Subject: Glue gantry for carton and panel work

We need a floor-standing three-axis gantry machine that lays beads of cold, water-based glue on flat blanks. Our customers still glue by hand and lose time and glue. We expect to build 60 a year.

Blanks measure up to 1,300 by 1,000 mm and may weigh 500 N. The nozzle must reach 1,200 by 900 mm, with 200 mm of lift, at 600 mm/s across the work and 200 mm/s up and down. Some users will add up to 5 kg at the nozzle. The bead should stay within 0.5 mm of its path, corners included, and with the added 5 kg too.

Operators load standing, so the work surface may be 950 mm high at most. They lean on the front edge with up to 200 N. They set up paths beside the work and start cycles with both hands full. Small tools need a place. Only electricians may get at live parts.

The machine must fit a bay 2.2 m wide, 1.8 m deep and 2.1 m high, doors shut. Keep it under 350 kg: two people shift it by hand over floors that aren't level. The halls are dusty, and it runs two shifts.

Supply is 230 V single phase, 750 W, and air at 6 bar in 8 mm tube. The glue pot is ours; it stands beside the machine, takes its air in 6 mm tube and returns glue at 3.5 bar in 8 mm tube. EN 60204-1 applies, and the head must not drop when power fails. Guarding round the cell is ours.

We can spend about 6,500 euros a machine, works cost. Our works mills, turns, cuts, bends and welds, and prints plastics; regular suppliers do castings, forgings, mouldings, extrusions, gears, springs, circuit boards and coatings.

**Design reasoning**

**What the bay and the blank decide**

The blank must lie flat inside the gantry, so I take a table of 1,460 by 1,180 mm. x runs right from the cabinet's left face, y back from its front, z up from the floor. The nozzle covers x 230 to 1,430 and y 73 to 973, all over the table.

| Choice | Alternative | Why it loses |
|---|---|---|
| Fixed table, moving bridge | Table moves under a fixed bridge | 1,000 mm blank + 900 mm stroke = 1,900 mm; the bay has 1,800 |
| Bridge on two walls | Arm from one wall | With the same beam, 5 kg at 3 m/s² twists the far end by 0.9 mm at the nozzle |
| Toothed belts | Ball screws, 16 x 10 | 600 mm/s needs 3,600 rpm; a 1.5 m screw whips below 1,800 |
| One Y motor and a cross shaft | A motor on each wall | A second motor and driver cost more, and must stay in step |
| Rollers on rods in an extrusion | Bought profile guides | They need milled faces on the bridge and the Z axis too, against the cost aim |

**A bridge that resists twist**

The nozzle hangs 703 mm under the X rail's axis. Five kilograms at 3 m/s² push with 15 N, so they twist the bridge with 10.5 N m. The slotted rail is poor in torsion. I put an 80 x 40 x 3 aluminium box behind it, with a torsion constant of about 427,000 mm⁴. Held at both ends over 1,530 mm, it lets the nozzle move 10.5 N m × 1,530 / 4 / GJ × 703 = 0.26 mm. With the head's own mass I allow 0.4 mm. The 15 mm head plate adds about 0.2 mm.

**One linear module, used four times**

Two Y modules, X and Z share one 40 x 40 extrusion, one carriage and one end housing. Two hardened 6 mm rods sit in the rail's upper corners. Each carriage has four sealed grooved rollers, two of them on eccentric bushes that take up play. Acetal wipers knock dried glue off the rods.

A 15 mm HTD 5M belt runs over 20-tooth pulleys, 100 mm a turn. Its return run lies inside the rail, away from drips. Each pulley shaft turns in two 6001 bearings.

**Force on each axis**

Y and X have a 3:1 belt stage, Z a 5:1 planetary gearbox. Force at the belt is motor torque × ratio / 15.9 mm. I count 30% of holding torque as lasting at 1,080 rpm, and 50% at 600 rpm less gearbox loss. The peak is 80%. The forces are rounded.

| Axis | Motor | Needed with 5 kg | Lasting | Peak |
|---|---|---|---|---|
| Y | 3 N m | 140 N at 3 m/s² | 170 N | 450 N |
| X | 2 N m | 88 N at 3 m/s² | 115 N | 300 N |
| Z | 1.2 N m | 120 N at 2 m/s² | 175 N | 285 N |

The needs include friction and are estimates. Closed-loop steppers give this without the price of servos.

The 12 mm cross shaft winds up: with half of 140 N at the left belt, that side lags by 0.16 mm. With the head at the left its share grows, and belt stretch comes on top; both must be worked out.

Z needs a brake, because a belt doesn't hold a load. A 2 N m spring-applied brake holds 2 × 5 / 0.0159 = 629 N against 82 N of head and payload. At the bottom the head rests on two buffers, with the nozzle 3 mm over the table. The other seven ends of travel have 20 mm rubber buffers, 5 mm beyond the controller's limits.

**Frame, walls and table**

A welded frame of 40 x 40 x 2 steel tube keeps the mass down and leaves the cabinet free for electrics. If all 500 N stand on one table bearer, 1,168 mm long, the bending moment is 146 N m and the stress about 50 MPa at the middle nut hole; S235 yields at 235.

The walls are 60 x 40 x 2 tube. Welding warps them, so each rail seat is milled afterwards and leaves a shoulder for the rail. The left wall is set parallel by running the bridge along before its bolts are tightened.

The front shelf stands out 120 mm. Its 200 N at the nose pull with 200 × 120 / 57 = 421 N on the screws, or 200 × 120 / 17 = 1,412 N if only the frame tube backs it. Even one M5 of class 4.8 stands 4,400 N.

Levelling feet answer the uneven floor. Four castors carry 120 kg each. That is too little: on such a floor two opposite ones can take nearly all the weight, 135 kg each at 270 kg. They must carry 175 kg each to suit 350 kg.

**Glue, air and electrics**

Water-based glue asks for stainless steel in the gun. Air at 6 bar lifts the needle with 198 N. The spring takes 118 N and dry seals up to 65 N. Shutting is tighter: 93 N of spring less 18 N of glue and those 65 N leaves 10 N, so the friction must be measured. The needle shuts just over the 1 mm jet, so little glue is left to drip.

The tall housing on the right hides the Y and X motors and the cable way. Glue enters through its back, above a welded floor with a drain, and never enters the electrics' bay. Supplies, drivers and controller sit on one plate there, behind a door with a triangular key.

Both stop buttons drop the brake and shut the gun at once, and the controller ramps down. From 600 mm/s at 3 m/s² that takes 0.2 s. If the drivers lost power just then, nothing would be left for the controller's reaction, and a bridge without power rolls on. So the safety relay has an adjustable delay, set to 0.3 s: 0.2 s for the ramp and 0.1 s for the reaction. The measured stopping time must confirm it; each extra 0.1 s lets a hung controller drive 60 mm further. Drag chains carry leads and hoses to the bridge and the X carriage; a loop feeds the head.

**Pieces for sixty machines a year**

Only two tools pay: the rail's die, at 4.7 m a machine or 282 m a year, and the end cap's mould, at 480 caps a year.

| Pieces | Material | Process |
|---|---|---|
| Frame and wall tubes | S235 | sawn, drilled, welded, powder coated |
| Rail seats | S235 bar | sawn, drilled, milled after welding |
| Skins, housing, door, drawers | DC01, mostly 1.2 mm | laser, brake, welded, coated |
| Table plate; its skin | 6061; stainless 304 | laser; skin folded |
| Rails | 6063 | extruded, sawn, tapped, rolled onto the rods |
| Bridge beam | 6063 box | sawn, drilled |
| Carriages, end housings, drive cases, stops | 6061 | milled, anodised |
| Head plate, motor plates | 6061 | laser, then drilled |
| Pulley shafts; cross shaft | C45; stainless 304 | turned; cut from ground bar |
| Roller bushes | 11SMnPb30 | turned |
| End caps | ABS | moulded |
| Pendant shells | PA12 | printed; too few for a mould |
| Gun body, nozzle; needle | stainless 303; 420 | milled, turned; hardened and ground |

Milled pieces get corner radii that a cutter can leave. Folded sheets have an inside radius of one thickness. Motors, gearbox, rollers, bearings, belts, chains, controls and air parts are bought.

**Building it and keeping it running**

The frame is welded, coated and levelled first. Controls and the electrical plate follow, then the walls. Modules are built on the bench. The Y modules go down against their shoulders with the cross shaft between them, then come the bridge, Z, housing, skins, table and head.

In service, the modules' belts are tightened through holes in the wipers. The housing's side cover opens the drives and the cable way. The nozzle unscrews, and a collar then holds the needle.

**Against the brief**

| Target | Verdict |
|---|---|
| 1,200 x 900 x 200 mm | Met: X 690 + 510, Y 645 + 255, Z 200 mm |
| Blank 1,300 x 1,000, 500 N | Met: table 1,460 x 1,180, about 50 MPa |
| 200 N on the front edge | Met: at most 1,412 N on the shelf's screws; one stands 4,400 N |
| 600 and 200 mm/s, 5 kg | To be tested: lasting forces exceed the estimated needs by a fifth or more |
| Bead within 0.5 mm, gun alone | To be tested: under 0.2 mm of swing estimated, plus 0.16 mm of shaft lag with the head midway, and belt stretch; a sudden start can double the swing, so it must be eased in too |
| Bead within 0.5 mm, with 5 kg | To be tested: if held to 1 m/s², an estimated 0.2 mm plus at most 0.16 mm of lag makes 0.36 mm before belt stretch; 3 m/s² would give 0.6 mm plus lag |
| Surface at most 950 mm high | Met: 824 mm |
| Paths set beside the work, hands-free start, place for tools | Met: touch pendant on a cord, foot pedal, two drawers |
| Live parts for electricians only | Met: the door takes a triangular key, the panels need a tool |
| Floors that aren't level | Met once it stands: four levelling feet, 27 mm to extend |
| Bay 2.2 x 1.8 x 2.1 m | Met: 1.99 x 1.62 x 1.83 m over bridge end, pendant and glue cock |
| 350 kg, moved by hand | About 270 kg estimated; to be weighed. Moving it is missed until the castors are stronger |
| 230 V, 750 W | To be tested; the two supplies can deliver 708 W and would then draw about 805 W at 88% efficiency, but the needs with 5 kg come to only 161 W at the belts, to which the drives' losses must be added |
| Air and glue connections | Met: air in 8 mm, pot air 6 mm, glue 8 mm, all for 10 bar |
| EN 60204-1 | Missed as drawn: the start and lower stop buttons sit 513 mm up and must rise to 600 or more, and the stop buttons need yellow behind them. To be tested: the relay's 0.3 s outlasts the ramp's 0.2 s by 0.1 s, and the controller's reaction must fit into that; the rest is to be tested too |
| Head must not drop | Brake sized; it sinks an estimated 0.4 to 0.8 mm before the brake bites, to be measured |
| Two shifts, dust | To be tested, after the cabinet's fan and vent get the filters they lack |
| 6,500 euros | Not costed; shared modules, steppers, belts and only two tools serve it |

The weak spots stay open. With 5 kg the head's first mode is near 11 Hz by estimate, so heavy tools need gentler corners. A setting for added tools, not in the model yet, must make the controller hold X and Y to 1 m/s², eased in over one swing of 0.09 s: 0.2 mm plus at most 0.16 mm of lag makes 0.36 mm before belt stretch, to be measured. Short beads then take longer; the stop ramp stays at 3 m/s². The rods have wipers but no bellows, so they need regular cleaning. The buyer has yet to agree to either.

design.py (build123d, millimetres) builds the pieces and their assembly, and ends with product, the parts list, where each made piece names the folder of its shop programs. Part 1 of 5:

FILE: design.py
"""Floor-standing three-axis glue gantry. x runs right from the cabinet's left face, y back from its front face, z up from the floor."""

import math
from typing import NamedTuple

from build123d import *


# Cabinet
WIDTH, DEPTH = 1800, 1250
BASE_Z, SEAM_Z, DECK_Z = 80, 770, 807  # underside, seam under the tall housing, top of the frame
SHEET, SEAM = 1.2, 1  # skins, bent to an inside radius of one thickness; gap between neighbours
PEDESTAL_W, PEDESTAL_RETURN, CORNER_RETURN = 270, 125, 20
RECESS_D, LEDGE_Z, SLOPE_LOW_Z, SLOPE_TOP_Z = 112, 130, 631, 725
SHELF_D, SHELF_NOSE, SHELF_ROOT = 120, 20, 80
SHELF_FLANGE, SHELF_SCREW_X, SHELF_PAD = 77, (100, 500, 900, 1300, 1700), (80, 34, 5)
LEDGE_SCREW_X, LEDGE_SCREW_Z = SHELF_SCREW_X[1:4], 95
RATING_W, RATING_H, RATING_T, RATING_Z, RATING_EDGE, RIVET_D = 280, 170, 0.8, 354, 8, 3
DRAWER_Z, DRAWER_OUT = (585, 359), (0, 20)
FRONT_W, FRONT_H, FRONT_D = 226, 116, 10
DRAWER_W, DRAWER_H, DRAWER_D, DRAWER_PLAY = 174, 90, 300, 1
RUNNER_L, RUNNER_FLANGE, STAY_Z = 310, 15, 300
DRAWER_TRAVEL, DRAWER_STOP_Y, RUNNER_SLOT = 210, 268, 11  # a screw's head runs in a slot of the runner
PULL_W, PULL_H, PULL_D, PULL_RIM = 100, 20, 14, 3
DOOR_Y, DOOR_Z, DOOR_T, DOOR_GAP, DOOR_SWING = (155, 1145), (115, 705), 16, 0.5, 165
DOORWAY_Y, DOORWAY_Z = (225, 1125), (135, 685)
TAB_Y, TAB_W, TAB_FOOT, TAB_REACH, TAB_T, TAB_GAP = 1060, 30, 20, 28, 2, 2
HINGE_D, HINGE_L, HINGE_PIN, HINGE_LIFT, HINGE_OFF, HINGE_Z = 12, 60, 7, 22, 7.5, (210, 610)
LATCH_Y, LATCH_Z, LATCH_W, LATCH_H, LATCH_D, LATCH_CAM = 262, 416, 28, 85, 19, 50

# Base frame
TUBE, TUBE_WALL, TUBE_R = 40, 2, 3
INSET = SHEET + TUBE / 2  # from a skin's outer face to the middle of the tube behind it
LOW_Z, TOP_Z = BASE_Z + TUBE / 2, DECK_Z - TUBE / 2
LONG_L, CROSS_L, POST_L = WIDTH - 6, DEPTH - 2 * (SHEET + TUBE), DECK_Z - BASE_Z - 2 * TUBE
POST_Z, POST_SCREW, JAMB_Y, PLATE_POST_Y = (LOW_Z + TOP_Z) / 2, 200, (135, 1150), (300, 1000)
SIDE_SCREWS, FLOOR_SCREWS, WALL_BOLTS = (-515, 0, 515), (-450, 450), (-450, -150, 150, 450)  # along y, from the middle
REAR_SCREW_X, FLOOR_EDGE, FLOOR_T, SOCKET_WAY = (700, 1100), 10, 0.8, 24
PAD_L, PAD_W, PAD_T, PAD_EDGE = 200, 110, 10, 3
CASTOR_AT, CASTOR_PLATE, CASTOR_HOLES, CASTOR_D, CASTOR_W, CASTOR_TRAIL = (150, 78), 60, 48, 50, 20, 23
FOOT_D, FOOT_H, FOOT_STUD = 80, 22, 85

# Walls and table
WALL_T, WALL_Z, SEAT_T = 60, 1390, 9.5
WALL_X = (WALL_T / 2, WIDTH - PEDESTAL_W + WALL_T / 2)
BEARER_X = (INSET, WIDTH - PEDESTAL_W + INSET)
WALL_POST_L, WALL_BEAM_L = WALL_Z - SEAT_T - DECK_Z, DEPTH - 2 * TUBE
SILL_Z, BEAM_Z, SILL_SCREW_UP = DECK_Z + TUBE / 2, WALL_Z - SEAT_T - TUBE / 2, 8
RAIL_SCREWS = (-500, -250, 0, 250, 500)
SEAT_BAR_T, SHOULDER_L, SHOULDER_R = 12, 1180, 10  # what the cutter leaves of the bar is a shoulder for the rail
GROMMET_AT, GROMMET_D = (165, 1249), 25
TABLE_L, TABLE_D, TABLE_T, SKIN_T, SKIN_EDGE = 1460, 1180, 6, 0.8, 15
TABLE_X = sum(WALL_X) / 2
TABLE_BEARERS, SHIM_W, SHIM_T, SHIM_L, SKIN_SCREW_IN = (-645, -215, 215, 645), 20, 10, 1100, 20

# Tall housing and pendant
HOUSING_X, HOUSING_D, HOUSING_Z, HOUSING_CUT = WALL_X[1] + WALL_T / 2, 1450, 1618, 45
HOUSING_JOINT_Z, BRIDGE_SLOT_Y, BRIDGE_SLOT_Z = 1540, (120, 1410), (1372, 1580)
LIGHTENING, DRIVE_NOTCH_Y, DRIVE_NOTCH_Z = [((60, 1190), (870, 1130)), ((60, 620), (1170, 1320))], (740, 1060), 1290
ENTRY_AT, ENTRY, ENTRY_H, ENTRY_PITCH, DRAIN_AT, DRAIN_D = (1730, 430), (36, 112), 12, 14, (1650, 1400), 16  # in the housing's floor
ENTRY_LEADS = {"stop": 5, "earth": 3, "air": 6, "valve": 4, "Z encoder": 6, "Z power": 6, "Z brake": 4, "Z home": 3, "X encoder": 6, "X power": 6, "X home": 3, "Y home": 3, "Y encoder": 6, "Y power": 6}  # diameters
COVER_Y, COVER_Z, COVER_LAP, COVER_SCREW_IN = (70, 1375), (865, 1560), 30, 17
PENDANT_W, PENDANT_H, PENDANT_R, PENDANT_BACK, PENDANT_FRONT, PENDANT_WALL = 270, 250, 26, 42, 16, 3
PENDANT_AT, PENDANT_TURN = (WIDTH + 10, 22, 1268), 10
SCREEN_W, SCREEN_H, SCREEN_Y, SCREEN_EAR = 195, 140, -22, 7
EYE_W, EYE_H, EYE_Y = 8, 22, 105
HOOK_T, HOOK_H, HOOK_NOSE, HOOK_WEB, HOOK_FOOT, HOOK_SCREWS = 4, 10, 10, (9, 22), 38, (34, 58)
HOOK_LIFT = 24  # room to lift the pendant over the nose

# Controls on the right pedestal, as (x, z)
PANEL_X, PANEL_STEP = WIDTH - PEDESTAL_W / 2, 57
ISOLATOR_AT, ISOLATOR_PLATE, ISOLATOR_HOLES = (PANEL_X, 613), 75, 60
STOP_AT, LAMP_AT, START_AT = [(PANEL_X + k * PANEL_STEP, 513) for k in (-1, 0, 1)]
GAUGE_AT, REGULATOR_AT = [[(PANEL_X + k * PANEL_STEP, z) for k in (-1, 1)] for z in (413, 310)]
UPPER_STOP_AT, SOCKET_AT, PEDAL_GLAND_AT = ((HOUSING_X + WIDTH) / 2, 980), (1756, 695), (1720, 134)
GLAND_D, ISOLATOR_SHAFT, SOCKET_SHELL = 16, 12, (17, 8.4)
BUTTON_D, GAUGE_D, GAUGE_CASE, REGULATOR_NECK, SOCKET_HOLES = 22, 68, 62, 30, 25  # IEC 60947 22 mm; EN 837-1 size 63; D-sub 9
PEDAL_AT, PEDAL_TURN = (1345, 40, LEDGE_Z), 20

# Rear panel as (x, z), and the electrical plate in its own plane
FAN_AT, FAN, FAN_T, FAN_HOLES, VENT_AT = (PANEL_X, 330), 120, 25, 105, (PANEL_X, 700)
MAINS_AT, AIR_IN_AT, POT_AIR_AT = (1620, 560), (1720, 560), (1670, 460)
GLUE_IN_AT, COCK_Z = (1650, 860), 20  # in the tall housing's back, over its drain
BOARD_PLATE_W, BOARD_PLATE_H, BOARD_PLATE_T, BOARD_PLATE_Z = 740, 520, 2.5, 415
DRIVER_AT, DRIVER = [(60, 160), (130, 160), (200, 160)], (34, 118, 75)
CONTROLLER_AT, CONTROLLER = (-85, 160), (160, 130, 35)
FILTER_AT, FILTER = (270, -175), (50, 95, 32)
MOTOR_SUPPLY_AT, MOTOR_SUPPLY, MOTOR_SUPPLY_HOLES = (170, -15), (225, 124, 41), (150, 50)
LOGIC_SUPPLY_AT, LOGIC_SUPPLY, LOGIC_SUPPLY_HOLES = (-130, -15), (129, 97, 30), (78, 33)
DIN_AT, DIN_L, DIN_W, DIN_H, DIN_SCREWS = (10, -175), 400, 35, 7.5, 380  # EN 60715 top hat rail
DIN_UNITS = {"breaker": (160, 36, 80, 70), "mains": (127, 24, 48, 48), "contactor": (90, 45, 78, 85), "relay": (20, 22.5, 99, 110), "terminals": (-90, 100, 48, 42)}  # place, width, length, height
BOARD_AT, BOARD_W, BOARD_H, BOARD_T, BOARD_EDGE, STANDOFF_L = (-255, 140), 100, 70, 1.6, 5, 10
BOARD_PLUGS = {"Y": (-32, 28), "X": (-16, 28), "Z": (0, 28), "controller": (25, 28), "supply": (-32, -28), "relay": (-16, -28), "valve": (0, -28), "brake": (16, -28), "pedal": (32, -28), "ready": (29, -13)}
PLUG_H, EARTH_AT = 9, (330, -110)
PEDESTAL_BOND, HOUSING_BOND, REAR_BOND, DOOR_BOND = (1610, 200), (1750, 1050), (1720, 200), (1080, 200)  # earth studs, in each sheet's plane

# Linear module: x along the rail with the drive at +x, y across with the motor at -y, z toward the carriage
RAIL, RAIL_WALL, CHANNEL_W, CHANNEL_Z = 40, 2, 28, 13
Y_RAIL_L, X_RAIL_L, Z_RAIL_L = 1220, 1680, 580
ROD_D, ROD_Y, ROD_Z, ROD_PIN = 6, 19, 15, 4  # the rods stand out of each end and locate the housings
ROD_PLAY, ROD_BEAD = 0.1, (0.35, 1)  # as extruded: the open seat's play, and the bead on each lip that is rolled in
SLOT_MOUTH, SLOT_LIP, SLOT_W, SLOT_DEEP, SLOT_FLOOR, SIDE_SLOT_Z = 5.6, 1.8, 10.4, 5.8, 1.5, -3
SLOT_GRIP, SLOT_NUT_L = 11.5, 16  # what an M5 x 16 clamps to a slot nut
PORT_Y, PORT_Z, PORT_D, PORT_KEY = 14.5, -13.5, 4.2, 9  # screw ports, below the shaft and beside the pulley
END_L, END_W, END_H, END_BACK, END_GRIP, END_R = 46, 60, 50, 8, 3.5, 2
AXLE_X, AXLE_Z = 27.5, 5
POCKET_W, POCKET_H, POCKET_R, BELT_SLOT = 33, 39, 5.5, (19, 6, 15.5)  # slot: length, width, from the axle
CAP_T, CAP_GRIP, CAP_WALL, CAP_DOME, CAP_HOLES, FLANGE_HOLES = 12, 4, 2.5, ((56, 31), (48, 20)), (49, 41), 28
BUFFER_D, BUFFER_H, OVERRUN = 10, 6, 5
BEARING_BORE, BEARING_D, BEARING_W, BEARING_RING = 12, 28, 8, 17.1  # 6001
BEARING_SEAT, JOURNAL = BEARING_D + 0.01, BEARING_BORE + 0.01  # H7 and m5: only the ring that turns is pressed
BEARING_Y, BEARING_FLOAT, SHOULDER_BORE = 18, 0.2, 24  # inner faces, their room to the housing's shoulders
CLIP_D, CLIP_T, CLIP_GROOVE = 29.4, 1.2, 1.3  # DIN 472
SHAFT_D, STUB_L, FLAT, FLAT_L, SLIP = 14, 34, 0.5, 9, 0.02
CAR_L, CAR_W, CAR_LOW, CAR_UNDER, CAR_TOP, SKIRT_T = 110, 100, 6, 24, 36, 4
CAR_HOLES, WIPER_T, WIPER_SCREW_Y, CAR_SCREW_Z = (94, 76), 4, 17, 31.5
CAR_DOWELS, CAR_DOWEL, DOWEL_TIGHT, DOWEL_SLIP = [(-16, -40), (16, 40)], (5, 16), 0.01, 0.02  # ISO 2338
ROLLER_BORE, ROLLER_D, ROLLER_W, ROLLER_REACH, ROLLER_X = 8, 24, 11, 14, 32  # LFR 50/8-6
ROLLER_Y, BUSH_D, BUSH_BORE, BUSH_FLATS, ECCENTRIC = ROD_Y + ROLLER_REACH, 12, 5.2, 10, 0.5
BUSH_FLANGE, BUSH_L, BUSH_LAND = CAR_UNDER - ROD_Z - ROLLER_W / 2, ROLLER_W - 0.3, 0.5
NOTCH_X, NOTCH_W, NOTCH_R, SMALL_R = 22, 26.4, 3.5, 2
ANCHOR_X, ANCHOR_L, ANCHOR_W, ANCHOR_H, HEEL_L, TENSION_Y, TENSION_Z = 40, 22, 26, 10.5, 5, 4, 28.5
CLAMP_T, CLAMP_RIB, CLAMP_GROOVE, CLAMP_SCREW = 4, 1.4, 3.6, (2.5, 10)
FLAG_W, FLAG_LEG, FLAG_HOLES, SENSOR, SENSOR_L, SENSOR_TOP = 26, 24, 16, 17, 34, 2
LEAD_CLIP, LEAD_CLIP_Z = (20, 14, 17), (1618, 1730)  # on the Z rail's right side


class Teeth(NamedTuple):
    """A belt profile: pitch, back and land from the pitch line, tooth height, tooth width at the root."""
    pitch: float
    back: float
    land: float
    height: float
    width: float


# Drives: z out of the end housing's side along the axle, x away from the rail
HTD5, HTD3, BELT_W = Teeth(5, 1.17, 0.57, 2.06, 3.05), Teeth(3, 0.85, 0.38, 1.17, 1.8), 15
PULLEY_TEETH, LARGE_TEETH, SMALL_TEETH, PULLEY_FACE, PULLEY_FLANGE, PULLEY_HUB_L = 20, 60, 20, 17, 1.5, 6
PITCH_R = PULLEY_TEETH * HTD5.pitch / (2 * math.pi)
BELT_BACK_Z, BELT_TIP_Z = AXLE_Z + PITCH_R + HTD5.back, AXLE_Z + PITCH_R - HTD5.land - HTD5.height
STAGE_C, STAGE_Z = 72.45, 25.5  # centres for a belt of 270, middle of the belt
CASE_X, CASE_W, CASE_H, CASE_WALL, CASE_FLOOR, CASE_R, CASE_POCKET_R = (-37, 112), 74, 39, 4, 6, 6, 20
CASE_NECK_W, CASE_NECK_R, MOTOR_PLATE_X, BELT_COVER_T = 53, 8, 28, 2
SPIGOT_D, SPIGOT_H, SHAFT_HOLE, MOTOR_PLATE_T, TAKE_UP = BEARING_D - 0.08, 2, 14, 6, 3
MOTOR, MOTOR_HOLES, MOTOR_PILOT, MOTOR_SHAFT, MOTOR_SHAFT_L, MOTOR_FLANGE = 57, 47.14, 38.1, 8, 21, 5  # NEMA 23
Y_MOTOR_L, X_MOTOR_L, Z_MOTOR_L = 132, 96, 112
GEARBOX_L, GEARBOX_RATIO, GEARBOX_HUB, GEARBOX_SPLIT = 58, 5, 14, 26  # its clamping hub stands out into the bell
BELL_L, BELL_BORE, BELL_FLOOR, BELL_GRIP, BELL_R, PILOT_SEAT = 26, 28, 8, 8, 4, MOTOR_PILOT + 0.1
COUPLING_D, COUPLING_L, COUPLING_Z, COUPLING_SCREW, HUB_SEAT = 25, 34, 19.5, (9, 6), 3
CROSS_SHAFT_L = WALL_X[1] - WALL_X[0] - END_W - 2 * STUB_L - 10

BRIDGE_Y, HEAD_X, HEAD_Z = 895, 920, 1260  # middles of the Y, X and Z carriages
Y_TRAVEL, X_TRAVEL, Z_TRAVEL = (-645, 255), (-690, 510), (0, 200)  # the controller's limits, with buffers beyond them
Y_RAIL_MID, X_RAIL_MID, Z_RAIL_MID = 635, 795, 1485  # the Z carriage stands on its lower buffers, with the nozzle 3 over the table
X_RAIL_Y, X_RAIL_Z = BRIDGE_Y - 5, 1530
RISER_Z = WALL_Z + RAIL / 2 + CAR_TOP
RISER_W, RISER_FOOT_W, RISER_FOOT_T, RISER_SCREWS, RISER_Y = 60, 92, 8, 36, (-12, 72)
# With 5 kg at 3 m/s2 the box beam behind the X rail lets the nozzle swing 0.4, and the head plate 0.2
BOX_PLUG_L, BOX_PLUG_PLAY, BOX_BOLTS = 30, 0.2, (-24, 2)  # a plug shuts each end and keeps it square
BOX_W, BOX_WALL, BOX_L, BOX_SCREWS, BOX_PITCH = 80, 3, WALL_X[1] - WALL_X[0] + BOX_PLUG_L, 10, 160
BOX_Y = X_RAIL_Y + (RAIL + BOX_W) / 2
ADAPTER_T, ADAPTER_TOP, ADAPTER_SCREWS, ADAPTER_GRIP, ADAPTER_R = 12, 70, (-35, 10, 55), 5.5, 4
ADAPTER_LIP, ADAPTER_PLAY = 2, 0.4  # the Z rail lies in a groove, against its left side
Z_RAIL_Y = X_RAIL_Y - CAR_TOP - ADAPTER_T - RAIL / 2
STOP_X, STOP_Y, STOP_T, STOP_FOOT, STOP_R = (-45, 11), (-9, 37), 30, 7, 4.5  # from the buffer's seat and the rail's side slot
STOP_SCREWS, STOP_RELIEF, STOP_BUFFER_Y = (-36, -18, 0), (14, 2.5), CAR_UNDER - SIDE_SLOT_Z  # the buffer meets the wiper where the carriage backs it
STOP_BUFFER = (20, 20)  # 100 N/mm: at 600 mm/s it takes the X carriage, or half the bridge, in 8 mm with 800 N
HEAD_PLATE_W, HEAD_PLATE_T, HEAD_PLATE_UP, HEAD_PLATE_DOWN = 104, 15, 60, 390
TRAY_X, TRAY_Y, TRAY_Z, TRAY_W, TRAY_H, TRAY_T = (120, 1500), BOX_Y + BOX_W / 2, 1472, 70, 44, 1.5
TRAY_SCREW_X = [TABLE_X + 2 * BOX_PITCH * k for k in range(-2, 3)]
CHAIN_W, CHAIN_H, CHAIN_SIDE, CHAIN_END_L, CHAIN_HOLES, BRACKET_T = 58, 24, 8, 40, 24, 4
X_CHAIN_Y, X_CHAIN_FIXED = TRAY_Y + TRAY_W / 2 + 1, 880
Y_CHAIN_X, Y_CHAIN_FIXED, Y_TRAY_Y, Y_TRAY_Z, Y_TRAY_W, Y_BRACKET_Z = 1660, 700, (660, 1240), 1160, 105, 1310

TIE_W, TIE_BAND, TIE_FLOOR, TIE_H, TIE_TAB, HEAD_TIE_AT = {"bridge": 44, "head": 22}, (7, 12), 5, 9, 2, (5, 26)  # cable ties

# Glue gun: z up from the body's underside
GUN, GUN_H, GUN_R, GUN_Z, GUN_SCREWS, GUN_SCREW_Z = 36, 60, 3, 872, 24, 27
SPACER_L, SPACER_H, GUN_DOWELS, GUN_DOWEL = 35, 30, 20, (4, 12)
NOZZLE_THREAD, NOZZLE_THREAD_L, NOZZLE_FLANGE, NOZZLE_D, NOZZLE_L, NOZZLE_BORE, NOZZLE_JET, JET_L = 12, 8, (18, 6), 9, 45, 5, 1, 6
CHAMBER_H, STEM_D, CYLINDER_D, CYLINDER_Z, GUN_PLAY = 20, 8, 22, 42, 0.06
GLUE_PORT_Z, WEEP_Z, AIR_PORT_Z = 15, 31.5, 45
NEEDLE_D, SEAT_D, PISTON_Z, STEM_SEAL_Z, NEEDLE_LIFT = 3, 2, (48, 55), (25, 36), 2
COLLAR_D, NEEDLE_DROP = 13, 1  # with the nozzle off, a collar under the piston lands on the cylinder's floor
GUN_CAP_D, GUN_CAP_T, GUN_CAP_H, GUN_CAP_BOSS, GUN_CAP_SCREWS, SPRING_ROOM = 36, 5, 28, 18, 20.5, (13, 17)
CORD, GROOVE_DEPTH, GROOVE_W = 1.5, 1.3, 2  # O-rings, squeezed an eighth
STEM_RING, PISTON_RING, NOZZLE_RING = 5, 19, 10  # their bores
# The spring gives 93 N shut and 118 N open, against 18 N of glue at 3.5 bar and seal friction of 20 N greased, 65 N dry; air at 6 bar lifts with 198 N
SPRING_D, SPRING_WIRE, SPRING_COILS, SPRING_FREE = 12, 1.8, 7, 29.5
SPRING_L = GUN_H + SPRING_ROOM[1] - PISTON_Z[1]
VALVE_AT, VALVE_HOLES = (-60, -135), [(17.5, -9), (17.5, 9)]  # on the head plate

# Threads and screws
PITCH = {3: 0.5, 4: 0.7, 5: 0.8, 6: 1, 10: 1.5, 12: 1, 16: 2, 9.73: 0.907}  # M12 is fine
G18 = 9.73  # G1/8 pipe thread
CLEAR = {3: 3.4, 4: 4.5, 5: 5.5, 6: 6.6, 10: 11}
PANEL_HOLE, KEY_HOLE = 6.5, 12  # M5 in a skin, way for its key through a tube
CLINCH = {4: (5.4, 7.9), 5: (6.4, 8.7)}  # clinch nuts: hole, body
RIVET_NUT_D, RIVET_NUT_HEAD, RIVET_NUT_THREAD = 7, 9, (-4, -10.5)  # countersunk M5, as set: the thread starts behind the collar
LEAD_IN = 0.4  # chamfer on seats, spigots and shaft ends
REAM_STOCK, REAM_ROOM = 0.2, 1  # the drill is so much smaller than the reamer, and goes so much deeper
SINK = (11.4, 2.95)  # countersink for ISO 10642 M5: diameter, depth
CAP_HEAD = {3: (5.5, 2.5), 4: (7, 3), 5: (8.5, 4), 6: (10, 5)}  # diameter, key
BUTTON_HEAD = {3: (5.7, 1.65, 2), 4: (7.6, 2.2, 2.5), 5: (9.5, 2.75, 3), 6: (10.5, 3.3, 4)}  # diameter, height, key
RIGHT, LEFT, BACK, FRONT, UP, DOWN = (1, 0, 0), (-1, 0, 0), (0, 1, 0), (0, -1, 0), (0, 0, 1), (0, 0, -1)
STANDING = (Align.CENTER, Align.CENTER, Align.MIN)


# Features that many pieces share

class Bores(NamedTuple):
    """Like holes: their mouths, the way in, diameter, depth, and kind: through, blind, flat, ream, dowel (reamed, blind), bore, sink, tap or tap through."""
    at: list
    along: tuple
    d: float
    depth: float
    kind: str = "through"


def drill(table):
    """Cuts a table of holes in the part that is being built."""
    for b in table:
        with Locations(*[Plane(p, z_dir=b.along).location for p in b.at]):
            if b.kind == "sink":
                Cone(b.d / 2, b.d / 2 - b.depth, b.depth, align=STANDING, mode=Mode.SUBTRACT)
                continue
            Cylinder(b.d / 2, b.depth, align=STANDING, mode=Mode.SUBTRACT)
            if b.kind == "tap":
                Cylinder((b.d - PITCH[b.d]) / 2, b.depth + 3 * PITCH[b.d], align=STANDING, mode=Mode.SUBTRACT)
            if b.kind == "dowel":
                Cylinder((b.d - REAM_STOCK) / 2, b.depth + REAM_ROOM, align=STANDING, mode=Mode.SUBTRACT)


def thread(male, d, start, end, pitch=None):
    return {"male": male, "d": d, "pitch": pitch or PITCH[d], "from": list(start), "to": list(end)}


def threads(table):
    return [thread(False, b.d, p, Vector(p) + Vector(b.along) * b.depth) for b in table if b.kind.startswith("tap") for p in b.at]


def corners(length, width, x=0, y=0):
    """The four points of a rectangular pattern about x, y."""
    return [(x + i * length / 2, y + k * width / 2) for i in (-1, 1) for k in (-1, 1)]


def span(size, middle=0):
    return middle - size / 2, middle + size / 2


def grown(ends, by):
    return ends[0] - by, ends[1] + by


def block(xs, ys, zs, mode=Mode.ADD):
    with Locations((sum(xs) / 2, sum(ys) / 2, sum(zs) / 2)):
        Box(abs(xs[1] - xs[0]), abs(ys[1] - ys[0]), abs(zs[1] - zs[0]), mode=mode)


def disc(d, zs, mode=Mode.ADD):
    with Locations((0, 0, sum(zs) / 2)):
        Cylinder(d / 2, abs(zs[1] - zs[0]), mode=mode)


def peg(at, along, d, length, mode=Mode.ADD):
    with Locations(Plane(at, z_dir=along)):
        Cylinder(d / 2, length, align=STANDING, mode=mode)


def hexagon(flats, zs, mode=Mode.ADD):
    with BuildSketch(Plane.XY.offset(zs[0])) as outline:
        RegularPolygon(flats / 2, 6, major_radius=False)
    extrude(outline.sketch, zs[1] - zs[0], mode=mode)


def window(xs, ys, r=0, mode=Mode.ADD):
    """A rectangle between given edges, in the sketch that is being built."""
    with Locations((sum(xs) / 2, sum(ys) / 2)):
        if r:
            RectangleRounded(xs[1] - xs[0], ys[1] - ys[0], r, mode=mode)
        else:
            Rectangle(xs[1] - xs[0], ys[1] - ys[0], mode=mode)


def pierce(points, d):
    with Locations(*points):
        Circle(d / 2, mode=Mode.SUBTRACT)


def turned(points):
    """Revolves a half section of (radius, z) about z."""
    with BuildSketch(Plane.XZ) as half:
        Polygon(*points, align=None)
    revolve(half.sketch, Axis.Z)


def folded(plane, points, t):
    """The section of a bent sheet: its metal lies left of the line through points, and each bend has an inside radius of t."""
    line = [Vector(p) for p in points]
    lefts = [Vector(a.Y - b.Y, b.X - a.X).normalized() for a, b in zip(line, line[1:])]
    pairs = list(zip([lefts[0], *lefts], [*lefts, lefts[-1]]))
    other = [p + (a + b) * (t / (1 + a.dot(b))) for p, (a, b) in zip(line, pairs)]
    with BuildSketch(plane) as section:
        Polygon(*[(p.X, p.Y) for p in line + other[::-1]], align=None)
        for p, q, (a, b) in list(zip(line, other, pairs))[1:-1]:
            inside, outside = (q, p) if a.cross(b).Z > 0 else (p, q)
            fillet(section.vertices().sort_by_distance(inside)[0], t)
            fillet(section.vertices().sort_by_distance(outside)[0], 2 * t)
    return section.sketch


def facing(at, way, x=None):
    """A place whose z points the given way."""
    return Plane(at, x_dir=x, z_dir=way).location


# Linear modules

def rail_section(as_extruded=False):
    """The extrusion: three nut slots, a belt channel on top, a hollow for the belt's return, two rod seats and two open screw ports."""
    slots = [Location((0, -RAIL / 2), 90), Location((-RAIL / 2, SIDE_SLOT_Z), 0), Location((RAIL / 2, SIDE_SLOT_Z), 180)]
    ports = [(-PORT_Y, PORT_Z), (PORT_Y, PORT_Z)]
    with BuildSketch() as hollow:
        window(span(2 * (PORT_Y - RAIL_WALL) - PORT_D), (RAIL_WALL - RAIL / 2, SIDE_SLOT_Z))
        window(span(RAIL - 2 * (SLOT_DEEP + SLOT_FLOOR)), (PORT_Z + PORT_D / 2 + RAIL_WALL, CHANNEL_Z - RAIL_WALL))
        with Locations(slots[0]):
            window((0, SLOT_DEEP + SLOT_FLOOR), span(SLOT_W + 2 * SLOT_FLOOR), mode=Mode.SUBTRACT)
        fillet(hollow.vertices(), 1)
        for s in (-1, 1):
            window(span(PORT_D + 1, s * (PORT_Y - PORT_D / 2)), span(PORT_D / 2, PORT_Z))
    with BuildSketch() as section:
        RectangleRounded(RAIL, RAIL, 1)
        window(span(CHANNEL_W), (CHANNEL_Z, RAIL), 0.8, Mode.SUBTRACT)
        with Locations(*slots):
            window((0, SLOT_DEEP), span(SLOT_MOUTH), mode=Mode.SUBTRACT)
            window((SLOT_LIP, SLOT_DEEP), span(SLOT_W), 0.4, Mode.SUBTRACT)
        with Locations(Location((-ROD_Y, ROD_Z), 180), Location((ROD_Y, ROD_Z))):
            if as_extruded:
                window((0, RAIL / 2 - ROD_Y + ROD_BEAD[0]), span(ROD_D + 2 * ROD_BEAD[1]))
                window((0, ROD_D), span(ROD_D + ROD_PLAY), mode=Mode.SUBTRACT)
            Circle((ROD_D + ROD_PLAY * as_extruded) / 2, mode=Mode.SUBTRACT)
        pierce(ports, PORT_D)
        add(hollow.sketch, mode=Mode.SUBTRACT)
    return section.sketch


def rail_holes(length):
    return [Bores([(s * length / 2, y, PORT_Z) for y in (-PORT_Y, PORT_Y)], (-s, 0, 0), 5, 15, "tap") for s in (-1, 1)]


def rail(length, as_extruded=False):
    with BuildPart() as part:
        extrude(Plane.YZ * rail_section(as_extruded), length / 2, both=True)
        drill([b._replace(kind="tap through") for b in rail_holes(length)])
    return part.part


def make_y_rail():
    return rail(Y_RAIL_L)


def make_x_rail():
    return rail(X_RAIL_L)


def make_z_rail():
    return rail(Z_RAIL_L)


BUFFERS_AT = [(0, y, AXLE_Z + CAP_HOLES[1] / 2) for y in span(CAP_HOLES[0])]  # under the head: they stop it before the nozzle meets the table
END_HOLES = [
    Bores([(END_L, y, z) for y, z in corners(*CAP_HOLES, y=AXLE_Z)], LEFT, 4, 10, "tap"),
    Bores([(END_L, y, PORT_Z) for y in (-PORT_Y, PORT_Y)], LEFT, PORT_KEY, END_L - END_GRIP, "flat"),
    Bores([(0, y, PORT_Z) for y in (-PORT_Y, PORT_Y)], RIGHT, CLEAR[5], END_GRIP),
    Bores([(0, y, ROD_Z) for y in (-ROD_Y, ROD_Y)], RIGHT, ROD_D + 0.4, ROD_PIN + 1, "blind"),
    Bores(BUFFERS_AT, RIGHT, 4, 10, "tap"),
    *[Bores([(AXLE_X, s * END_W / 2, AXLE_Z)], (0, -s, 0), *size) for s in (-1, 1)  # seats for 6001 bearings
      for size in ((SHOULDER_BORE, (END_W - POCKET_W) / 2), (BEARING_SEAT, END_W / 2 - BEARING_Y + BEARING_FLOAT, "bore"), (BEARING_SEAT + 2 * LEAD_IN, LEAD_IN, "sink"))],
    *[Bores([(x, s * END_W / 2, z) for x, z in corners(FLANGE_HOLES, FLANGE_HOLES, AXLE_X, AXLE_Z)], (0, -s, 0), 4, (END_W - POCKET_W) / 2, "tap through") for s in (-1, 1)]]
CLIP_Y = BEARING_Y + BEARING_W


def make_end_housing():
    with BuildPart() as part:
        with BuildSketch(Plane.YZ):
            window(span(END_W), span(END_H, AXLE_Z), END_R)
        extrude(amount=END_L)
        with BuildSketch(Plane.YZ.offset(END_BACK)):  # room for the pulley
            window(span(POCKET_W), span(POCKET_H, AXLE_Z), POCKET_R)
        extrude(amount=END_L, mode=Mode.SUBTRACT)
        with BuildSketch(Plane.YZ):  # ways for both runs of the belt
            with Locations((0, AXLE_Z - BELT_SLOT[2]), (0, AXLE_Z + BELT_SLOT[2])):
                SlotOverall(*BELT_SLOT[:2])
        extrude(amount=END_BACK, mode=Mode.SUBTRACT)
        with Locations(facing((AXLE_X, 0, AXLE_Z), BACK), facing((AXLE_X, 0, AXLE_Z), FRONT)):  # DIN 472 grooves
            disc(CLIP_D, (CLIP_Y, CLIP_Y + CLIP_GROOVE), Mode.SUBTRACT)
        drill(END_HOLES)
    return part.part


def cap_dome(inset, start):
    with BuildPart() as dome:
        for x, (w, h) in zip((start, CAP_T - inset), CAP_DOME):
            with BuildSketch(Plane.YZ.offset(x)):
                RectangleRounded(w - 2 * inset, h - 2 * inset, 7 - inset)
        loft()
        fillet(dome.edges().group_by(Axis.X)[-1], 4 - inset)
    return dome.part


def make_end_cap():
    with BuildPart() as part:
        with BuildSketch(Plane.YZ):
            RectangleRounded(END_W, END_H, END_R)
        extrude(amount=CAP_GRIP, taper=1)
        add(cap_dome(0, CAP_GRIP))
        fillet(part.faces().filter_by(Axis.X).sort_by(Axis.X)[1].inner_wires()[0].edges(), 1)
        add(cap_dome(CAP_WALL, 0), mode=Mode.SUBTRACT)
        with Locations(*[facing((0, y, z), RIGHT) for y, z in corners(*CAP_HOLES)]):
            Cone(CLEAR[4] / 2, CLEAR[4] / 2 + 0.1, CAP_GRIP, align=STANDING, mode=Mode.SUBTRACT)
    return part.part


def shaft_end(end):
    """Half section from an end of a pulley shaft to the pulley's seat; a stub beyond the bearing is a slip fit."""
    r = (JOURNAL if end == CLIP_Y else BEARING_BORE - SLIP) / 2
    step = [] if end == CLIP_Y else [(r, CLIP_Y + 1), (JOURNAL / 2, CLIP_Y)]
    return [(0, end), (r - 0.5, end), (r, end - 0.5), *step, (JOURNAL / 2, BEARING_Y), ((SHAFT_D - SLIP) / 2, BEARING_Y)]


def shaft_profile(low, high):
    return [(r, -z) for r, z in shaft_end(-low)] + shaft_end(high)[::-1]


STUB_END = END_W / 2 + STUB_L
SEAT_FLAT, STUB_FLAT = (-BEARING_Y, FLAT_L - BEARING_Y), (END_W / 2 + CASE_FLOOR, STUB_END)
SHAFT_ENDS = {"idler": (-CLIP_Y, CLIP_Y), "drive": (-CLIP_Y, STUB_END), "through": (-STUB_END, STUB_END)}


def pulley_shaft(kind):
    with BuildPart() as part:
        turned(shaft_profile(*SHAFT_ENDS[kind]))
        block((SHAFT_D / 2 - FLAT, SHAFT_D), span(SHAFT_D), SEAT_FLAT, Mode.SUBTRACT)  # flats for the pulleys' set screws
        if kind != "idler":
            block((BEARING_BORE / 2 - FLAT, SHAFT_D), span(SHAFT_D), STUB_FLAT, Mode.SUBTRACT)
    return part.part


def make_idler_shaft():
    return pulley_shaft("idler")


def make_drive_shaft():
    return pulley_shaft("drive")


def make_through_shaft():
    return pulley_shaft("through")


def make_cross_shaft():
    with BuildPart() as part:
        disc(BEARING_BORE, span(CROSS_SHAFT_L))
        chamfer(part.edges().filter_by(GeomType.CIRCLE), LEAD_IN)
    return part.part


CARRIAGE_HOLES = [
    Bores([(x, y, CAR_TOP) for x, y in corners(*CAR_HOLES) + corners(2 * ROLLER_X, 2 * ROLLER_Y)], DOWN, 5, CAR_TOP - CAR_UNDER, "tap through"),
    Bores([(x, y, CAR_TOP) for x, y in CAR_DOWELS], DOWN, CAR_DOWEL[0] - DOWEL_TIGHT, CAR_DOWEL[1] / 2, "dowel"),
    *[Bores([(s * CAR_L / 2, y, CAR_SCREW_Z) for y in span(2 * WIPER_SCREW_Y)], (-s, 0, 0), 3, 7.5, "tap") for s in (-1, 1)],
    *[Bores([(s * NOTCH_X, -s * TENSION_Y, TENSION_Z)], (-s, 0, 0), 4, 16, "tap") for s in (-1, 1)],
    Bores([(x, -CAR_W / 2, CAR_SCREW_Z) for x in span(FLAG_HOLES)], BACK, 3, 8, "tap")]


def make_carriage():
    with BuildPart() as part:
        block(span(CAR_L), span(CAR_W), (CAR_LOW, CAR_TOP))
        block(span(CAR_L), span(CAR_W - 2 * SKIRT_T), (CAR_LOW, CAR_UNDER), Mode.SUBTRACT)
        with BuildSketch(Plane.XY.offset(CAR_UNDER)):  # ways for the belt anchors
            with PolarLocations(0, 2):
                window((NOTCH_X, CAR_L), span(NOTCH_W), NOTCH_R)
        extrude(amount=CAR_TOP, mode=Mode.SUBTRACT)
        drill(CARRIAGE_HOLES)
    return part.part


def make_wiper():
    """Clears both rods by 0.4 and knocks dried glue off them; the tension screws are reached through it."""
    with BuildPart() as part:
        with BuildSketch():
            window(span(CAR_W), (CAR_LOW, CAR_TOP - 0.5), 2)
            window(span(RAIL + 2), (0, BELT_BACK_Z + 1), 1, Mode.SUBTRACT)
            pierce([(-ROD_Y, ROD_Z), (ROD_Y, ROD_Z)], ROD_D + 0.8)
            pierce([(y, CAR_SCREW_Z) for y in span(2 * WIPER_SCREW_Y)], CLEAR[3])
            with Locations((0, TENSION_Z + 0.5)):
                SlotCenterToCenter(2 * TENSION_Y, 5.5, mode=Mode.SUBTRACT)
        extrude(amount=WIPER_T)
    return part.part


BUSH_PROFILE = [(0, -BUSH_L), (ROLLER_BORE / 2 - 0.31, -BUSH_L), (ROLLER_BORE / 2 - 0.01, 0.3 - BUSH_L), (ROLLER_BORE / 2 - 0.01, 0), (BUSH_D / 2, 0), (BUSH_D / 2, BUSH_FLANGE), (0, BUSH_FLANGE)]
ECCENTRIC_HOLES = [Bores([(-ECCENTRIC, 0, BUSH_FLANGE)], DOWN, BUSH_BORE, BUSH_FLANGE + BUSH_L)]


def make_roller_bush():
    with BuildPart() as part:
        turned(BUSH_PROFILE)
        disc(BUSH_BORE, (-BUSH_L, BUSH_FLANGE), Mode.SUBTRACT)
    return part.part


def make_eccentric_bush():
    """Turned by its flats, it presses its roller against the rod; the screw then clamps it."""
    with BuildPart() as part:
        turned(BUSH_PROFILE)
        with PolarLocations(0, 2):
            block(span(BUSH_D), (BUSH_FLATS / 2, BUSH_D), (BUSH_LAND, BUSH_FLANGE), Mode.SUBTRACT)
        drill(ECCENTRIC_HOLES)
    return part.part


CLAMP_SCREWS = [(s * CLAMP_SCREW[0], s * CLAMP_SCREW[1]) for s in (-1, 1)]
ANCHOR_HOLES = [Bores([(x, y, ANCHOR_H) for x, y in CLAMP_SCREWS], DOWN, CLEAR[3], ANCHOR_H),
                Bores([(ANCHOR_L / 2, -TENSION_Y, TENSION_Z - BELT_BACK_Z)], LEFT, CLEAR[4], ANCHOR_L),
                Bores([(ANCHOR_L / 2, TENSION_Y, TENSION_Z - BELT_BACK_Z)], LEFT, CLEAR[4], ANCHOR_L / 2, "blind"),
                Bores([(-ANCHOR_L / 2, TENSION_Y, TENSION_Z - BELT_BACK_Z)], RIGHT, 4, ANCHOR_L / 2, "tap through")]
HEEL_H = CAR_TOP - 0.1 - BELT_BACK_Z
ANCHOR_STEP = ((-ANCHOR_L / 2 - 2, ANCHOR_L / 2 - HEEL_L), span(ANCHOR_W), (ANCHOR_H, HEEL_H))
CLAMP_HOLES = [Bores([(x, y, -CLAMP_T) for x, y in CLAMP_SCREWS], UP, 3, CLAMP_T, "tap through")]
CLAMP_GROOVES = [(k - 1.5) * HTD5.pitch for k in range(4)]


def make_belt_anchor():
    """Its heel bears on the plate that is screwed to the carriage, so the belt's pull doesn't bend the tension screw."""
    with BuildPart() as part:
        with BuildSketch():
            RectangleRounded(ANCHOR_L, ANCHOR_W, SMALL_R)
        extrude(amount=HEEL_H)
        block(*ANCHOR_STEP, Mode.SUBTRACT)
        drill(ANCHOR_HOLES)
    return part.part


def make_belt_clamp():
    with BuildPart() as part:
        block(span(ANCHOR_L), span(ANCHOR_W), (-CLAMP_T, CLAMP_RIB))
        for x in CLAMP_GROOVES:  # HTD 5M teeth
            block(span(CLAMP_GROOVE, x), span(ANCHOR_W), (0, CLAMP_RIB), Mode.SUBTRACT)
        drill(CLAMP_HOLES)
    return part.part


def make_home_flag():
    outer, low = -CAR_W / 2 - SHEET, CAR_LOW - 2 * SHEET
    with BuildPart() as part:
        extrude(folded(Plane.YZ, [(outer, CAR_TOP - 1), (outer, low), (outer + FLAG_LEG, low)], SHEET), FLAG_W / 2, both=True)
        drill([Bores([(x, outer, CAR_SCREW_Z) for x in span(FLAG_HOLES)], BACK, CLEAR[3], SHEET)])
    return part.part


# Drives

CASE_SCREWS = [(x, y) for x in (CASE_X[0] + CASE_R, MOTOR_PLATE_X + TAKE_UP + CASE_R, CASE_X[1] - CASE_R) for y in span(CASE_W - 2 * CASE_R)]  # the cover's, then the motor plate's
CASE_POCKETS = [(span(CASE_W - 2 * CASE_WALL), span(CASE_W - 2 * CASE_WALL), CASE_POCKET_R), ((0, CASE_X[1] - CASE_WALL), span(CASE_NECK_W), CASE_NECK_R)]
HUB_SCREW_Z = PULLEY_FACE / 2 + PULLEY_FLANGE + PULLEY_HUB_L / 2
CASE_HOLES = [Bores([(x, y, CASE_H) for x, y in CASE_SCREWS], DOWN, 4, 8, "tap"),
              Bores([(x, y, 0) for x, y in corners(FLANGE_HOLES, FLANGE_HOLES)], UP, CLEAR[4], CASE_FLOOR),
              Bores([(0, 0, -SPIGOT_H)], UP, SHAFT_HOLE, SPIGOT_H + CASE_FLOOR),
              Bores([(0, CASE_W / 2, STAGE_Z - HUB_SCREW_Z)], FRONT, 6, CASE_WALL)]  # way for the key to the pulley's set screws
MOTOR_PLATE_HOLES = [Bores([(x, y, MOTOR_PLATE_T) for x, y in corners(MOTOR_HOLES, MOTOR_HOLES, STAGE_C)], DOWN, 4, MOTOR_PLATE_T, "tap through")]
BELL_HOLES = [Bores([(x, y, BELL_L) for x, y in corners(MOTOR_HOLES, MOTOR_HOLES)], DOWN, 4, 9, "tap"),
              Bores([(x, y, BELL_L) for x, y in corners(FLANGE_HOLES, FLANGE_HOLES)], DOWN, 8, BELL_L - BELL_GRIP, "flat"),
              Bores([(0, 0, BELL_L)], DOWN, BELL_BORE, BELL_L - BELL_FLOOR, "flat"),
              Bores([(x, y, 0) for x, y in corners(FLANGE_HOLES, FLANGE_HOLES)], UP, CLEAR[4], BELL_GRIP),
              Bores([(0, 0, -SPIGOT_H)], UP, SHAFT_HOLE, SPIGOT_H + BELL_FLOOR),
              Bores([(MOTOR / 2, COUPLING_SCREW[0], BELL_L - GEARBOX_HUB + COUPLING_SCREW[1])], LEFT, 4, MOTOR / 2 - 7)]  # for the key to the gearbox's hub


def make_drive_case():
    with BuildPart() as part:
        with BuildSketch():
            window(CASE_X, span(CASE_W), CASE_R)
        extrude(amount=CASE_H)
        with BuildSketch(Plane.XY.offset(CASE_FLOOR)):
            for pocket in CASE_POCKETS:
                window(*pocket)
        extrude(amount=CASE_H, mode=Mode.SUBTRACT)
        disc(SPIGOT_D, (-SPIGOT_H, 0))
        chamfer(part.edges().sort_by(Axis.Z)[0], LEAD_IN)
        drill(CASE_HOLES)
    return part.part


def make_motor_plate():
    """Slides on its slots to tighten the belt."""
    with BuildPart() as part:
        with BuildSketch():
            window((MOTOR_PLATE_X, CASE_X[1] + TAKE_UP), span(CASE_W + 2), SMALL_R)
            pierce([(STAGE_C, 0)], MOTOR_PILOT + 0.4)
            with Locations(*CASE_SCREWS[2:]):
                SlotCenterToCenter(TAKE_UP, CLEAR[4], mode=Mode.SUBTRACT)
        extrude(amount=MOTOR_PLATE_T)
        drill(MOTOR_PLATE_HOLES)
    return part.part


def make_belt_cover():
    """With it off, the belt is slid onto the large pulley, and its tension is tried."""
    with BuildPart() as part:
        with BuildSketch():
            window((CASE_X[0] - 1, MOTOR_PLATE_X - TAKE_UP / 2), span(CASE_W + 2), SMALL_R)
            pierce(CASE_SCREWS[:2], CLEAR[4])
        extrude(amount=BELT_COVER_T)
    return part.part


def make_motor_bell():
    with BuildPart() as part:
        with BuildSketch():
            RectangleRounded(MOTOR, MOTOR, BELL_R)
        extrude(amount=BELL_L)
        disc(SPIGOT_D, (-SPIGOT_H, 0))
        chamfer(part.edges().sort_by(Axis.Z)[0], LEAD_IN)
        disc(PILOT_SEAT, (BELL_L - SPIGOT_H, BELL_L), Mode.SUBTRACT)  # NEMA 23 pilot
        drill(BELL_HOLES)
    return part.part


# Bridge and head

RISER_H = X_RAIL_Z - RAIL / 2 - RISER_Z - RISER_FOOT_T
RISER_BOLTS = corners(RISER_SCREWS, 50, y=25)
RISER_HOLES = [Bores([(x, y, 0) for x, y in RISER_BOLTS], UP, 5, 14, "tap"), Bores([(0, BOX_Y - X_RAIL_Y + y, RISER_H) for y in BOX_BOLTS], DOWN, 6, 17, "tap")]
BOX_SCREW_X = [(k - (BOX_SCREWS - 1) / 2) * BOX_PITCH for k in range(BOX_SCREWS)]
BOX_HOLES = [Bores([(x, -BOX_W / 2, 0) for x in BOX_SCREW_X], BACK, CLEAR[5], BOX_WALL), Bores([(x, BOX_W / 2, 0) for x in BOX_SCREW_X], FRONT, KEY_HOLE, BOX_WALL),
             *[Bores([(x - TABLE_X, BOX_W / 2, 0) for x in TRAY_SCREW_X], FRONT, *size) for size in ((RIVET_NUT_D, BOX_WALL), (RIVET_NUT_HEAD, (RIVET_NUT_HEAD - RIVET_NUT_D) / 2, "sink"))],
             *[Bores([(x - TABLE_X, y, s * RAIL / 2) for x in WALL_X for y in BOX_BOLTS], (0, 0, -s), CLEAR[6], BOX_WALL) for s in (-1, 1)]]
BOX_PLUG_H = RAIL - 2 * BOX_WALL - BOX_PLUG_PLAY
BOX_PLUG_HOLES = [Bores([(0, y, BOX_PLUG_H) for y in BOX_BOLTS], DOWN, CLEAR[6], BOX_PLUG_H)]
RISER_FOOT_HOLES = [*[Bores([(x, y + X_RAIL_Y - BRIDGE_Y, 0) for x, y in RISER_BOLTS], UP, *size) for size in ((CLEAR[5], RISER_FOOT_T), (*SINK, "sink"))],
                    Bores([(x, y, 0) for x, y in corners(*CAR_HOLES[::-1])], UP, 6, RISER_FOOT_T)]  # wide, to square the bridge
ADAPTER_HOLES = [Bores([(x, y, 0) for x, y in corners(*CAR_HOLES)] + [(0, y, 0) for y in ADAPTER_SCREWS], UP, CLEAR[5], ADAPTER_T + ADAPTER_LIP),
                 Bores([(0, y, 0) for y in ADAPTER_SCREWS], UP, 9.5, ADAPTER_T - ADAPTER_GRIP, "flat"),
                 Bores([(x, y, 0) for x, y in CAR_DOWELS], UP, CAR_DOWEL[0] + DOWEL_SLIP, ADAPTER_T, "ream"),
                 Bores([(x, ADAPTER_TOP, ADAPTER_T / 2) for x in span(CHAIN_HOLES)], FRONT, 4, 11, "tap")]
ADAPTER_GROOVE = ((-RAIL / 2, RAIL / 2 + ADAPTER_PLAY), (-CAR_W / 2, ADAPTER_TOP), (ADAPTER_T, ADAPTER_T + ADAPTER_LIP))
STOP_BUFFER_AT = (0, STOP_BUFFER_Y, 0)
STOP_HOLES = [Bores([(x, 0, STOP_T / 2) for x in STOP_SCREWS], DOWN, CLEAR[5], STOP_T), Bores([STOP_BUFFER_AT], RIGHT, 6, STOP_X[1], "tap through")]
STOP_NOTCH = ((STOP_X[0] - 2 * STOP_R, 0), (STOP_FOOT, STOP_Y[1] + 2 * STOP_R))
STOP_STEPS = [((0, STOP_X[1]), (STOP_RELIEF[0], STOP_Y[1] + 2), (s * (STOP_T / 2 - STOP_RELIEF[1]), s * STOP_T / 2)) for s in (1, -1)]
VALVE_SCREWS = [(VALVE_AT[0] + x, VALVE_AT[1] + y) for x, y in VALVE_HOLES]
SPACER_Y = GUN_Z + GUN_SCREW_Z - HEAD_Z
HEAD_PLATE_HOLES = [Bores([(x, y, HEAD_PLATE_T) for x, y in corners(*CAR_HOLES[::-1]) + [(x, SPACER_Y) for x in span(GUN_SCREWS)]], DOWN, CLEAR[5], HEAD_PLATE_T),
                    Bores([(-y, x, 0) for x, y in CAR_DOWELS], UP, CAR_DOWEL[0] + DOWEL_SLIP, CAR_DOWEL[1] / 2 + 1, "dowel"),
                    Bores([(0, y, HEAD_PLATE_T) for y in span(GUN_DOWELS, SPACER_Y)], DOWN, GUN_DOWEL[0] + DOWEL_SLIP, GUN_DOWEL[1] / 2 + 0.5, "dowel"),
                    Bores([(x, y, HEAD_PLATE_T) for x, y in VALVE_SCREWS], DOWN, 3, 9, "tap"), Bores([(*HEAD_TIE_AT, HEAD_PLATE_T)], DOWN, 4, 8, "tap")]
X_BRACKET_REACH = X_CHAIN_Y - (X_RAIL_Y - CAR_TOP - ADAPTER_T / 2)
X_BRACKET_HOLES = [Bores([(0, y, BRACKET_T) for y in span(CHAIN_HOLES, X_BRACKET_REACH)], DOWN, 4, BRACKET_T, "tap through")]
Y_BRACKET_DROP = Y_BRACKET_Z - RISER_Z - RISER_FOOT_T
Y_BRACKET_HOLES = [Bores([(x, 0, Y_BRACKET_DROP + BRACKET_T) for x in span(CHAIN_HOLES, Y_CHAIN_X - WALL_X[1])], DOWN, 4, BRACKET_T, "tap through")]


def make_riser_foot():
    with BuildPart() as part:
        with BuildSketch():
            RectangleRounded(RISER_FOOT_W, CAR_L, 4)
        extrude(amount=RISER_FOOT_T)
        drill(RISER_FOOT_HOLES)
    return part.part


def make_riser():
    """The X rail and the box beam lie on it side by side."""
    with BuildPart() as part:
        block(span(RISER_W), RISER_Y, (0, RISER_H))
        drill(RISER_HOLES)
    return part.part


def make_bridge_beam():
    with BuildPart() as part:
        with BuildSketch(Plane.YZ):
            Rectangle(BOX_W, RAIL)
            Rectangle(BOX_W - 2 * BOX_WALL, RAIL - 2 * BOX_WALL, mode=Mode.SUBTRACT)
        extrude(amount=BOX_L / 2, both=True)
        drill(BOX_HOLES)
    return part.part

def make_beam_plug():
    with BuildPart() as part:
        with BuildSketch():
            RectangleRounded(BOX_PLUG_L, BOX_W - 2 * BOX_WALL - 1, SMALL_R)
        extrude(amount=BOX_PLUG_H)
        drill(BOX_PLUG_HOLES)
    return part.part


def make_z_adapter():
    with BuildPart() as part:
        with BuildSketch():
            window(span(CAR_L), (-CAR_W / 2, ADAPTER_TOP), ADAPTER_R)
        extrude(amount=ADAPTER_T + ADAPTER_LIP)
        block(*ADAPTER_GROOVE, Mode.SUBTRACT)
        drill(ADAPTER_HOLES)
    return part.part


def make_travel_stop():
    """Its foot reaches under the carriage; turned over, it fits the other end."""
    with BuildPart() as part:
        with BuildSketch():
            window(STOP_X, STOP_Y, SMALL_R)
            window(*STOP_NOTCH, STOP_R, Mode.SUBTRACT)
        extrude(amount=STOP_T / 2, both=True)
        for step in STOP_STEPS:  # passes the guide rod
            block(*step, Mode.SUBTRACT)
        drill(STOP_HOLES)
    return part.part


def make_head_plate(holes=HEAD_PLATE_HOLES):
    with BuildPart() as part:
        with BuildSketch():
            window(span(HEAD_PLATE_W), (-HEAD_PLATE_DOWN, HEAD_PLATE_UP), 3)
        extrude(amount=HEAD_PLATE_T)
        drill(holes)
    return part.part


def make_x_tray():
    """Its tall side is screwed to the back of the bridge beam."""
    screw_z = X_RAIL_Z - TRAY_Z
    with BuildPart() as part:
        extrude(folded(Plane.YZ, [(0, screw_z + 10), (0, 0), (TRAY_W, 0), (TRAY_W, TRAY_H)], TRAY_T), TRAY_X[1] - TRAY_X[0], dir=RIGHT)
        drill([Bores([(x - TRAY_X[0], 0, screw_z) for x in TRAY_SCREW_X], BACK, CLEAR[5], TRAY_T),
               Bores([(X_CHAIN_FIXED - TRAY_X[0], y, 0) for y in span(CHAIN_HOLES, X_CHAIN_Y - TRAY_Y)], UP, CLEAR[4], TRAY_T)])
    return part.part


def make_x_chain_bracket():
    with BuildPart() as part:
        with BuildSketch():
            window(span(CHAIN_END_L + 10), (0.5 - ADAPTER_T / 2, X_BRACKET_REACH + CHAIN_W / 2), 3)
            pierce([(x, 0) for x in span(CHAIN_HOLES)], CLEAR[4])
        extrude(amount=BRACKET_T)
        drill(X_BRACKET_HOLES)
    return part.part


def make_y_chain_bracket():
    leg = CAR_W / 2 + 6
    with BuildPart() as part:
        line = [(RISER_W / 2 + 1, 0), (leg, 0), (leg, Y_BRACKET_DROP), (Y_CHAIN_X - WALL_X[1] + CHAIN_W / 2, Y_BRACKET_DROP)]
        extrude(folded(Plane.XZ, line, BRACKET_T), CAR_L / 2, both=True)
        drill([Bores([(CAR_HOLES[1] / 2, y, 0) for y in span(CAR_HOLES[0])], UP, 6, BRACKET_T), *Y_BRACKET_HOLES])
    return part.part


# Glue gun

NOZZLE_RELIEF, NOZZLE_GLAND, NOZZLE_FLATS = (10.4, 2), (12.8, 2.2), 16  # the O-ring lies between the thread's relief and a counterbore: diameter, width; across the flats
GUN_HOLES = [Bores([(0, 0, 0)], UP, NOZZLE_THREAD - PITCH[NOZZLE_THREAD], CHAMBER_H, "flat"),
             Bores([(0, 0, 0)], UP, *NOZZLE_GLAND, "flat"),
             Bores([(0, 0, 0)], UP, NOZZLE_GLAND[0] + 0.6, 0.3, "sink"),
             Bores([(0, 0, 0)], UP, NOZZLE_THREAD, NOZZLE_THREAD_L + 2, "tap"),
             Bores([(0, 0, GUN_H)], DOWN, CYLINDER_D, GUN_H - CYLINDER_Z, "bore"),
             Bores([(0, 0, CYLINDER_Z)], DOWN, STEM_D, CYLINDER_Z - CHAMBER_H, "ream"),
             Bores([(0, 0, GUN_H)], DOWN, CYLINDER_D + 1.6, 0.8, "sink"),
             Bores([(0, 0, CYLINDER_Z)], DOWN, STEM_D + 1.2, 0.6, "sink"),
             Bores([(x, y, GUN_H) for x, y in corners(GUN_CAP_SCREWS, GUN_CAP_SCREWS)], DOWN, 3, 7, "tap"),
             Bores([(0, -GUN / 2, GLUE_PORT_Z)], BACK, NOZZLE_BORE, GUN / 2 - 3),
             Bores([(0, -GUN / 2, GLUE_PORT_Z)], BACK, G18, 7.5, "tap"),
             Bores([(GUN / 2, 0, AIR_PORT_Z)], LEFT, 5, (GUN - CYLINDER_D) / 2 + 0.5, "tap through"),
             Bores([(-GUN / 2, 0, WEEP_Z)], RIGHT, 2, GUN / 2 - 3),
             Bores([(x, GUN / 2, GUN_SCREW_Z) for x in span(GUN_SCREWS)], FRONT, 5, 12, "tap"),
             Bores([(0, GUN / 2, z) for z in span(GUN_DOWELS, GUN_SCREW_Z)], FRONT, GUN_DOWEL[0] + DOWEL_SLIP, GUN_DOWEL[1] / 2 + 0.5, "dowel")]
SPACER_HOLES = [Bores([(x, 0, SPACER_L) for x in span(GUN_SCREWS)], DOWN, CLEAR[5], SPACER_L),
                *[Bores([(0, y, z) for y in span(GUN_DOWELS)], along, GUN_DOWEL[0] - DOWEL_TIGHT, GUN_DOWEL[1] / 2, "dowel") for z, along in ((0, UP), (SPACER_L, DOWN))]]
GUN_CAP_HOLES = [Bores([(0, 0, 0)], UP, *SPRING_ROOM, "flat"),
                 Bores([(0, 0, GUN_CAP_H)], DOWN, 5, GUN_CAP_H - SPRING_ROOM[1], "tap through"),
                 Bores([(x, y, 0) for x, y in corners(GUN_CAP_SCREWS, GUN_CAP_SCREWS)], UP, CLEAR[3], GUN_CAP_T),
                 Bores([(0, GUN_CAP_BOSS / 2, SPRING_ROOM[1] - 4)], FRONT, 2, 4)]  # vents the room over the piston
GUN_CAP_PROFILE = [(0, 0), (GUN_CAP_D / 2, 0), (GUN_CAP_D / 2, GUN_CAP_T), (GUN_CAP_BOSS / 2, GUN_CAP_T), (GUN_CAP_BOSS / 2, GUN_CAP_H - 1), (GUN_CAP_BOSS / 2 - 1, GUN_CAP_H), (0, GUN_CAP_H)]
NOZZLE_PROFILE = [(0, -NOZZLE_L), (1.5, -NOZZLE_L), (NOZZLE_D / 2, 7 - NOZZLE_L), (NOZZLE_D / 2, -NOZZLE_FLANGE[1]), (NOZZLE_FLANGE[0] / 2, -NOZZLE_FLANGE[1]),
                  (NOZZLE_FLANGE[0] / 2, 0), (NOZZLE_THREAD / 2, 0), (NOZZLE_THREAD / 2, NOZZLE_THREAD_L - 0.8), (NOZZLE_THREAD / 2 - 0.8, NOZZLE_THREAD_L), (0, NOZZLE_THREAD_L)]
NOZZLE_HOLES = [Bores([(0, 0, NOZZLE_THREAD_L)], DOWN, NOZZLE_BORE, NOZZLE_THREAD_L + NOZZLE_L - JET_L, "blind"),
                Bores([(0, 0, NOZZLE_THREAD_L)], DOWN, NOZZLE_BORE + 2 * LEAD_IN, LEAD_IN, "sink"),
                Bores([(0, 0, -NOZZLE_L)], UP, NOZZLE_JET, JET_L)]
SEAT_SLOPE = 0.3  # height of the seat's 118 degree cone, in diameters
NEEDLE_APEX = JET_L - NOZZLE_L - SEAT_SLOPE * NOZZLE_BORE
